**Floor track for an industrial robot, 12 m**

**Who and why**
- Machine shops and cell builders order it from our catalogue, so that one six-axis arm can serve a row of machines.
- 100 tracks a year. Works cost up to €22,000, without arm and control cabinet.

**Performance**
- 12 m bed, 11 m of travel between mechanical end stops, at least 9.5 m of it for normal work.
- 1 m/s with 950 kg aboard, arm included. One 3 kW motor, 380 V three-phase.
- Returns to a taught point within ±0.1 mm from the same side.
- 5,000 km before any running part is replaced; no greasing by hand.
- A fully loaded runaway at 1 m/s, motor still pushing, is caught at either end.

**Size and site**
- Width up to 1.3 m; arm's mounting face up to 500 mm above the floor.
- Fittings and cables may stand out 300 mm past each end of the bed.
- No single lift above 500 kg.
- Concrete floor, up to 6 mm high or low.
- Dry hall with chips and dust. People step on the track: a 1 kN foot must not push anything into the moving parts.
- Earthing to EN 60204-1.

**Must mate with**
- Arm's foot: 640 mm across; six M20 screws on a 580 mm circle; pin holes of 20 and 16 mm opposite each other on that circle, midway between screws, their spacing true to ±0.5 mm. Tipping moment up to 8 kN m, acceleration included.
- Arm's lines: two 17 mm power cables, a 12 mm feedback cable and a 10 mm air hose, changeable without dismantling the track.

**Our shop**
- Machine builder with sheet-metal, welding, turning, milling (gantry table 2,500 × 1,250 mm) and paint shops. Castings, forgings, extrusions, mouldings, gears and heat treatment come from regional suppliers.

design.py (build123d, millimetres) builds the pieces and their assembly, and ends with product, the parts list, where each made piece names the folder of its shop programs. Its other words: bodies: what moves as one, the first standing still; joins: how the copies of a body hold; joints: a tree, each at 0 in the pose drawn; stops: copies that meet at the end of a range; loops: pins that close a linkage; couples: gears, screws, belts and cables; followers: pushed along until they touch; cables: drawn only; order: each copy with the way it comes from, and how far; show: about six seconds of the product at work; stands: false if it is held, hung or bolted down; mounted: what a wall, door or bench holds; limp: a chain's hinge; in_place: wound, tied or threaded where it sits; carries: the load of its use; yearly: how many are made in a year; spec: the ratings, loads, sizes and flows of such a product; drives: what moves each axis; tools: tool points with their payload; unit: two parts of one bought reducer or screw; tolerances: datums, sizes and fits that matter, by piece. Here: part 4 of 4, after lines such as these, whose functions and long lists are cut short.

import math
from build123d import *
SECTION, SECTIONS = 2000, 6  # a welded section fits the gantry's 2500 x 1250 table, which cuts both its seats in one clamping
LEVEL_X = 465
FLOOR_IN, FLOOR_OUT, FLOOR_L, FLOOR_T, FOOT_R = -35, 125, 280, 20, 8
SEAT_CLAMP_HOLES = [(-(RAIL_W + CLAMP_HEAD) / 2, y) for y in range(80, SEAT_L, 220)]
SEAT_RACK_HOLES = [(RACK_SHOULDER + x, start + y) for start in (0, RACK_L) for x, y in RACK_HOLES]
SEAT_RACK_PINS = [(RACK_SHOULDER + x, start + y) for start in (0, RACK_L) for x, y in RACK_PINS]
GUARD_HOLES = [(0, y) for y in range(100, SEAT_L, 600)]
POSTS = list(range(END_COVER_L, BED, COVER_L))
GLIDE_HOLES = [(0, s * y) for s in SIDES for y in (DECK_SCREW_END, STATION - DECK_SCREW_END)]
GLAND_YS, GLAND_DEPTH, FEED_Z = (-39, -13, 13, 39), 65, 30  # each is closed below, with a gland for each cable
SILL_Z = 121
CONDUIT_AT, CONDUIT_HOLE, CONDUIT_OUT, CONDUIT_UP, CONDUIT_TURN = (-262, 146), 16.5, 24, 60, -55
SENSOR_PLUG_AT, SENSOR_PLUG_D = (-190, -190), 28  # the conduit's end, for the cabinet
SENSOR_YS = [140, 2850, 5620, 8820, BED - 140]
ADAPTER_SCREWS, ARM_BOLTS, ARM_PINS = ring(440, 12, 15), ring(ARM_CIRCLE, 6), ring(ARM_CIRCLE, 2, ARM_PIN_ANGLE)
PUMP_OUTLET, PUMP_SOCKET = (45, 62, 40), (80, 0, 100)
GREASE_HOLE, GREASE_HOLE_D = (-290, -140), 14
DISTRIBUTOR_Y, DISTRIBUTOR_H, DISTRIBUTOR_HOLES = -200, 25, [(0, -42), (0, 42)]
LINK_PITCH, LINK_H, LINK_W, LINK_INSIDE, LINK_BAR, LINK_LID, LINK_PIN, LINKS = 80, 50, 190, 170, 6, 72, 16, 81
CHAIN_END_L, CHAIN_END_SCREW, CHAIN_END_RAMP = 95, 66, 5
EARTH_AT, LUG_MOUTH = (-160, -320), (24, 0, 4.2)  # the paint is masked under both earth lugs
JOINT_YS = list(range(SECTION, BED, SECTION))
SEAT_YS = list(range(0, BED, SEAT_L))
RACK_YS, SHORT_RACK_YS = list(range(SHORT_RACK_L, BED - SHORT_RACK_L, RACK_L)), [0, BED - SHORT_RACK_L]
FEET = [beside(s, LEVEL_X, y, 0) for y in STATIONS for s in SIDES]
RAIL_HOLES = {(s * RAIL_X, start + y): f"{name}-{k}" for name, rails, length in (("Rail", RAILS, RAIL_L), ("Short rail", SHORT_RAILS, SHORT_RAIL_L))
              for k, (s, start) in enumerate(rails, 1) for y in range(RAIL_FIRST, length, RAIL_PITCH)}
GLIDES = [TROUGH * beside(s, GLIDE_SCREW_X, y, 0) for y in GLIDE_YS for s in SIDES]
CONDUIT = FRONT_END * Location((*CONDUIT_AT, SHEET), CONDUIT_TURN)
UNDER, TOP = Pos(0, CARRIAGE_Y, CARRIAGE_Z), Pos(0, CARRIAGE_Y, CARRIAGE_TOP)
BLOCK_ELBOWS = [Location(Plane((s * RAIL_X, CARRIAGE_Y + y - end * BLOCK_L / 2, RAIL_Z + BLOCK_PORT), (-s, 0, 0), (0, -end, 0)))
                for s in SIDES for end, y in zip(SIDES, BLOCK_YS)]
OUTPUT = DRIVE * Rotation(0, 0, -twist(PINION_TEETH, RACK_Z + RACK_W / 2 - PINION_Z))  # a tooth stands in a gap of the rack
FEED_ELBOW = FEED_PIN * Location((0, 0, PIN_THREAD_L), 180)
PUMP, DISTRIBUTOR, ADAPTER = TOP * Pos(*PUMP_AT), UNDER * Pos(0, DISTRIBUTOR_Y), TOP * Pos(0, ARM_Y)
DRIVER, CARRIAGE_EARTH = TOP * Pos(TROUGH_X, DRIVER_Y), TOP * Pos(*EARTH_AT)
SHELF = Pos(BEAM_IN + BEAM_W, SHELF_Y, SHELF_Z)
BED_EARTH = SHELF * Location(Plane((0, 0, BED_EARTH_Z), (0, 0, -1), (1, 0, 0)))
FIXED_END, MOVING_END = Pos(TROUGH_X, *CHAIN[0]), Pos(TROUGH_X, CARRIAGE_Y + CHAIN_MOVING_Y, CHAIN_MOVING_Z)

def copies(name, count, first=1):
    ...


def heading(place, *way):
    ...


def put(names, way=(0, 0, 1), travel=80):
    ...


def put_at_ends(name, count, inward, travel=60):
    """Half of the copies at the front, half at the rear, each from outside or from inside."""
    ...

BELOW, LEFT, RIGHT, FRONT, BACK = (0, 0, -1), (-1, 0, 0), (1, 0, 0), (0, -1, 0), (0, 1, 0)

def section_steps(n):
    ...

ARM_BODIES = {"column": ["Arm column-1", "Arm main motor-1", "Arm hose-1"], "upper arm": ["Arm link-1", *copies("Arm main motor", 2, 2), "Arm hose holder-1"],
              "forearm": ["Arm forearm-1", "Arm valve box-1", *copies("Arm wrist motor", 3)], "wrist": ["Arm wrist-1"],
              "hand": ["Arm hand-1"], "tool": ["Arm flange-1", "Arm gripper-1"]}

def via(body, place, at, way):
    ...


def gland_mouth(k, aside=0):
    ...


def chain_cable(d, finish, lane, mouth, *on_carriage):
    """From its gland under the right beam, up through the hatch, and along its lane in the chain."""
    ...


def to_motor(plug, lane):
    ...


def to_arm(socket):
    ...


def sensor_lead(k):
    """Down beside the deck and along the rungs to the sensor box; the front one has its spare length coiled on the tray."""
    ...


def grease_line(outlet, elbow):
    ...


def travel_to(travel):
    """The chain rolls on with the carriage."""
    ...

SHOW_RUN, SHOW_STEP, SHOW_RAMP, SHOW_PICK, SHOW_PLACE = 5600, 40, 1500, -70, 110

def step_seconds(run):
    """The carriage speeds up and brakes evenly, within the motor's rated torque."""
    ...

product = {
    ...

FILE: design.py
    # The cabinet, with the axis drive, its breaker, overload trip and braking resistor and the arm's two-channel emergency stop, is left out.
    # So is the cell's interlocked fence, without which an open track and its arm may not run.
    # Supplies: 380 V three-phase to the drive, 7.5 A rated and 22.5 A peak to the motor; 24 V 4 A for brake, pump and switches.
    # Track motor and brake (24 V 1 A, the drive's brake relay): orange cable, 4 x 2.5 + 2 x 1 mm2, from the rear panel socket.
    # Arm axes 1 to 3 (the arm's drives, 380 V, 14 A rated and 28 A peak each): black cable, 12 x 2.5 mm2, from the rear socket.
    # Arm axes 4 to 6 (3.5 A rated and 7 A peak each) and the six brakes (24 V 6 A, the arm's brake relays): black cable, 18 x 1.5 mm2, likewise.
    # Carriage and bed have an earth lead each (16 mm2), from one gland of the rear socket.
    # Encoder (5 V, the drive's feedback input): green cable, from the front socket, as are the arm's feedback and air (6 bar).
    # Grease pump (24 V 1.3 A, an output) with its low-level contact (an input): grey cable, from the front socket.
    # Two limits (the drive's overtravel inputs), two slow-downs (latched by direction onto its speed limit input, which is on at power-up)
    # and home (an input): 3 x 0.34 mm2 each to the sensor box, then the conduit.
    # Ties hold the cables to the rungs and to the combs of both chain ends; the ties are not drawn
    "cables": [
        chain_cable(7, "grey rubber", -54, gland_mouth(0), via("carriage", MOVING_END, (-54, CHAIN_END_L + 20, 50), (0, 0.7, 0.7)),
                    via("carriage", PUMP, PUMP_SOCKET, LEFT)),
        chain_cable(7, "#b5c234 rubber", -45, gland_mouth(4, 4), via("carriage", MOVING_END, (-45, CHAIN_END_L + 20, 0), BACK),
                    via("carriage", CARRIAGE_EARTH, LUG_MOUTH, LEFT)),
        chain_cable(10, "#2a62c9 plastic", -34, gland_mouth(2), to_arm(0)),
        chain_cable(12, "black rubber", -21, gland_mouth(3), to_arm(1)),
        chain_cable(17, "black rubber", 1, gland_mouth(5), to_arm(2)),
        chain_cable(17, "black rubber", 20, gland_mouth(6), to_arm(3)),
        chain_cable(14, "#d9541e rubber", 38, gland_mouth(7), *to_motor(0, 38)),
        chain_cable(9, "#2f8f4e rubber", 56, gland_mouth(1), *to_motor(1, 56)),
        {"d": 7, "finish": "#b5c234 rubber", "through": [["bed", gland_mouth(4, -4), BELOW], via("bed", SHELF, (38, 18, -GLAND_DEPTH - 35), (-0.9, -0.45, 0)),
                                                         via("bed", BED_EARTH, LUG_MOUTH, LEFT)]},
        *[sensor_lead(k) for k in range(len(SENSOR_YS))],
        {"d": 16, "finish": "black rubber", "through": [via("bed", CONDUIT, (CONDUIT_OUT, 0, CONDUIT_UP), RIGHT),
                                                        ["bed", [-210, 45, SILL_Z + 22], [0.2, -1, -0.1]], ["bed", [-200, -20, SILL_Z + 14], [0.1, -1, -0.3]],
                                                        ["bed", [*SENSOR_PLUG_AT, SENSOR_PLUG_D / 2], FRONT]]},
        {"d": 6, "finish": "white plastic", "through": [via("carriage", PUMP, PUMP_OUTLET, BACK), via("carriage", TOP, (*GREASE_HOLE, 2), BELOW),
                                                        via("carriage", UNDER, (*GREASE_HOLE, 0), BELOW), via("carriage", UNDER, (-260, GREASE_HOLE[1], -28), RIGHT),
                                                        via("carriage", DISTRIBUTOR, (0, -62, -DISTRIBUTOR_H / 2), BACK)]},
        *[grease_line(k, elbow) for k, elbow in enumerate([*BLOCK_ELBOWS, FEED_ELBOW])],
    ],
    "order": [
        *[{"group": f"section {n + 1}", "steps": section_steps(n)} for n in range(SECTIONS)],
        put("@section 1"), *[step for n in range(1, SECTIONS) for step in (put(copies("Joint shim", 2, 2 * n - 1), BACK), put(f"@section {n + 1}", BACK))],
        put(copies("Joint bolt", 6 * len(JOINT_YS)), FRONT, 65), put(copies("Joint nut", 6 * len(JOINT_YS)), BACK, 30),
        put(copies("Joint dowel", 2 * len(JOINT_YS)), FRONT, 45),
        put(copies("Floor plate", len(FEET)), BELOW), put(copies("Levelling nut", len(FEET))), put(copies("Levelling screw", len(FEET))),
        put(copies("Foot stud", 2 * len(FEET))), put(copies("Foot nut", 2 * len(FEET))), put(copies("Anchor", 2 * len(FEET))),
        {"put": [*copies("Front deck", 2), "Middle deck-1", *copies("Rear deck", 2), "Front tray-1", "Rear tray-1"],
         "path": [[0, 0, 20], [-5.5, 0, 0], [0, 0, 250]]},
        put([*copies("Trough wall", 8), *copies("Middle trough wall", 2)]), put(copies("Glide bar", len(GLIDES))),
        put(copies("Deck screw", 56)), put(copies("Glide screw", len(GLIDES) * len(GLIDE_HOLES))), put(copies("Tray screw", 8)),
        put(["Short rail-2", "Rail-4"]), put("Rail-3"), put(["Rail-1", "Short rail-1"]), put("Rail-2"),
        put(copies("Rail clamp screw", 2 * len(SEAT_YS) * len(SEAT_CLAMP_HOLES))),
        put(copies("Rail screw", len(RAIL_HOLES))), put(copies("Rail cap", len(RAIL_HOLES)), travel=10),
        put(copies("Rack", len(RACK_YS))[::2]), put(copies("Rack", len(RACK_YS))[1::2]), put(copies("Short rack", 2)),
        put(copies("Rack screw", SECTIONS * len(SEAT_RACK_HOLES))), put(copies("Rack pin", SECTIONS * len(SEAT_RACK_PINS))),
        put(copies("Rack guard", len(SEAT_YS))), put(copies("Guard screw", len(SEAT_YS) * len(GUARD_HOLES))),
        put("Sensor box-1", BELOW, 40), put("Conduit elbow-1"), put("Grommet-1"), put("Sensor plug-1"),
        put("Earth lug-2", RIGHT), put("Earth screw-2", RIGHT),
        put(copies("Sensor bracket", 5), RIGHT), put(copies("Sensor screw", 10), RIGHT), put(copies("Proximity switch", 5)),
        put(copies("Sensor nut", 5)), put(copies("Sensor nut", 5, 6), BELOW, 30),
        *put_at_ends("End panel", 2, False), *put_at_ends("Panel screw", 8, False),
        put("Connector panel-1", RIGHT), put(copies("Connector panel screw", 3), RIGHT), put(copies("Panel socket", 2)), put(copies("Socket screw", 8)),
        put(copies("Guide block", 4), BACK, 1120), put(["Block elbow-1", "Block elbow-3"], BACK), put(["Block elbow-2", "Block elbow-4"], FRONT),
        put(["Left saddle-1", "Right saddle-1"]), put(copies("Block screw", 16)),
        *put_at_ends("Striker", 4, False), *put_at_ends("Striker screw", 8, False), put(copies("Trip flag", 2), RIGHT), put(copies("Flag screw", 4), RIGHT),
        *[{"group": f"absorber {k}", "steps": [put(f"Absorber holder-{k}"), put([f"Shock absorber-{k}", f"Absorber rod-{k}"], BACK, 190),
                                               put(f"Lock ring-{k}", FRONT)]} for k in (1, 2)],
        *[step for k in (1, 2) for step in (put(f"@absorber {k}", FRONT, 130), put(copies("Holder screw", 2, 2 * k - 1), FRONT))],
        *[step for k in (1, 2) for step in (put(f"Absorber anvil-{k}", BACK), put(copies("Holder screw", 2, 2 * k + 3), BACK))],
        {"group": "oiler", "steps": [put(name) for name in ("Feed pin-1", "Felt pinion-1", "Oiler bracket-1", "Feed pin nut-1", "Feed elbow-1")]},
        put("@oiler", LEFT), put(copies("Oiler screw", 2), LEFT, 20),
        put(copies("Stop plate", 2), FRONT, 60), put(copies("Rear stop plate", 2), BACK, 60),
        *put_at_ends("Stop screw", 8, False), *put_at_ends("Buffer", 4, True, 35),
        *put_at_ends("Buffer washer", 4, False), *put_at_ends("Dome nut", 4, False),
        *[put([f"Shock absorber-{k}", f"Absorber rod-{k}"], BACK, 100) for k in (3, 4)], put(copies("Lock ring", 2, 3), BACK, 120),
        put(copies("Cover bracket", 4)), *put_at_ends("Bracket screw", 8, True, 30),
        put(copies("Cover post", 2 * len(POSTS))), put(copies("Post screw", 16), LEFT), put(copies("Post screw", 16, 17), RIGHT),
        {"group": "zero cover", "steps": [put("Zero cover-1"), put("Zero scale-1", LEFT), put(copies("Scale screw", 2), LEFT), put(copies("Scale nut", 2), RIGHT)]},
        put([*copies("Cover", 14), *copies("End cover", 3)], travel=180), put("@zero cover", travel=180), put(copies("Cover screw", 72)),
        {"group": "table", "steps": [
            put("Carriage plate-1"), put("Drive plate-1", BELOW), put(copies("Slot washer", 4)), put(copies("Slot screw", 4)),
            put(["Gearbox housing-1", "Gearbox output-1", "Gearbox input-1"], travel=160), put(copies("Gearbox screw", 4)),
            put("Key-1", heading(OUTPUT, *RIGHT), 20), put("Pinion-1", BELOW, 100), put("End washer-1", BELOW), put("Lock washer-1", BELOW),
            put("Pinion screw-1", BELOW), put("Pinion guard-1", BELOW, 140), put(copies("Pinion guard screw", 2), BELOW),
            put("Adjuster block-1", BELOW), put(copies("Adjuster screw", 2), BELOW), put("Push screw nut-1", LEFT), put("Push screw-1", LEFT),
            put("Distributor-1", BELOW), put(copies("Distributor screw", 2), BELOW)]},
        {"put": ["@table"], "path": [[-20, 0, 0], [0, 0, 200]]},
        put(copies("Carriage screw", 14)), put(copies("Saddle dowel", 4)),
        put(["Motor stator-1", "Motor rotor-1", "Motor brake-1", "Motor encoder-1"]), put(copies("Motor screw", 4)),
        put("Hub screw-1", RIGHT, 110), put(copies("Motor plug", 2), BELOW, 20),
        put("Arm adapter-1"), put(["Arm pin-1", "Flat-sided pin-1"]), put(copies("Adapter screw", 12)),
        put(["Grease pump-1", "Grease reservoir-1"]), put(copies("Pump screw", 4)), put("Earth lug-1"), put("Earth screw-1"),
        put("Zero pointer-1", LEFT), put(copies("Pointer screw", 2), LEFT),
        put("Chain driver-1"), put(copies("Driver screw", 2)), put(["Chain fixed end-1", "Chain moving end-1"]),
        put([*copies("Fixed end screw", 2), *copies("Moving end screw", 2)]),
        # The chain comes joined; it is unrolled into the trough and snapped to its two ends
        *[{"put": [link], "in_place": "opened"} for link in copies("Chain link", LINKS)],
        put(["Arm base-1", *[copy for body in ARM_BODIES.values() for copy in body]], travel=500),
        *[{"put": [f"{name}-{k}"], "path": [[0, 0, 140], [math.copysign(350, x), 0, 0]]}
          for name in ("Arm washer", "Arm bolt") for k, (x, _) in enumerate(ARM_BOLTS, 1)],
    ],
    "show": [
        {"move": {"arm 1": SHOW_PICK, "arm 2": 35, "arm 3": -5, "arm 5": -30}, "seconds": 0.8},
        {"move": {"arm 2": -5, "arm 3": -20, "arm 4": 40, "arm 5": 15, "arm 6": 90}, "seconds": 0.6},
        *[{"move": {**travel_to(-run), "arm 1": round(SHOW_PICK + (SHOW_PLACE - SHOW_PICK) * run / SHOW_RUN, 2)}, "seconds": step_seconds(run), "steady": True}
          for run in range(SHOW_STEP, SHOW_RUN + 1, SHOW_STEP)],
        {"move": {"arm 2": 35, "arm 3": -5, "arm 4": 0, "arm 5": -30, "arm 6": 0}, "seconds": 0.6},
    ],
    "carries": [{"on": ["Arm adapter-1"], "newtons": 9320}],  # the rated 950 kg include the arm as drawn
    "stands": False,
    "mounted": [*copies("Floor plate", len(FEET)), *copies("Anchor", 2 * len(FEET))],
    "spec": {"grams": 3500000, "size": [2 * (LEVEL_X + FLOOR_OUT), None, None], "volts": 380, "watts": 3000,
             "mates": [["Arm adapter-1", "PCD 580"], ["Drive plate-1", "PCD 165"]]},
}
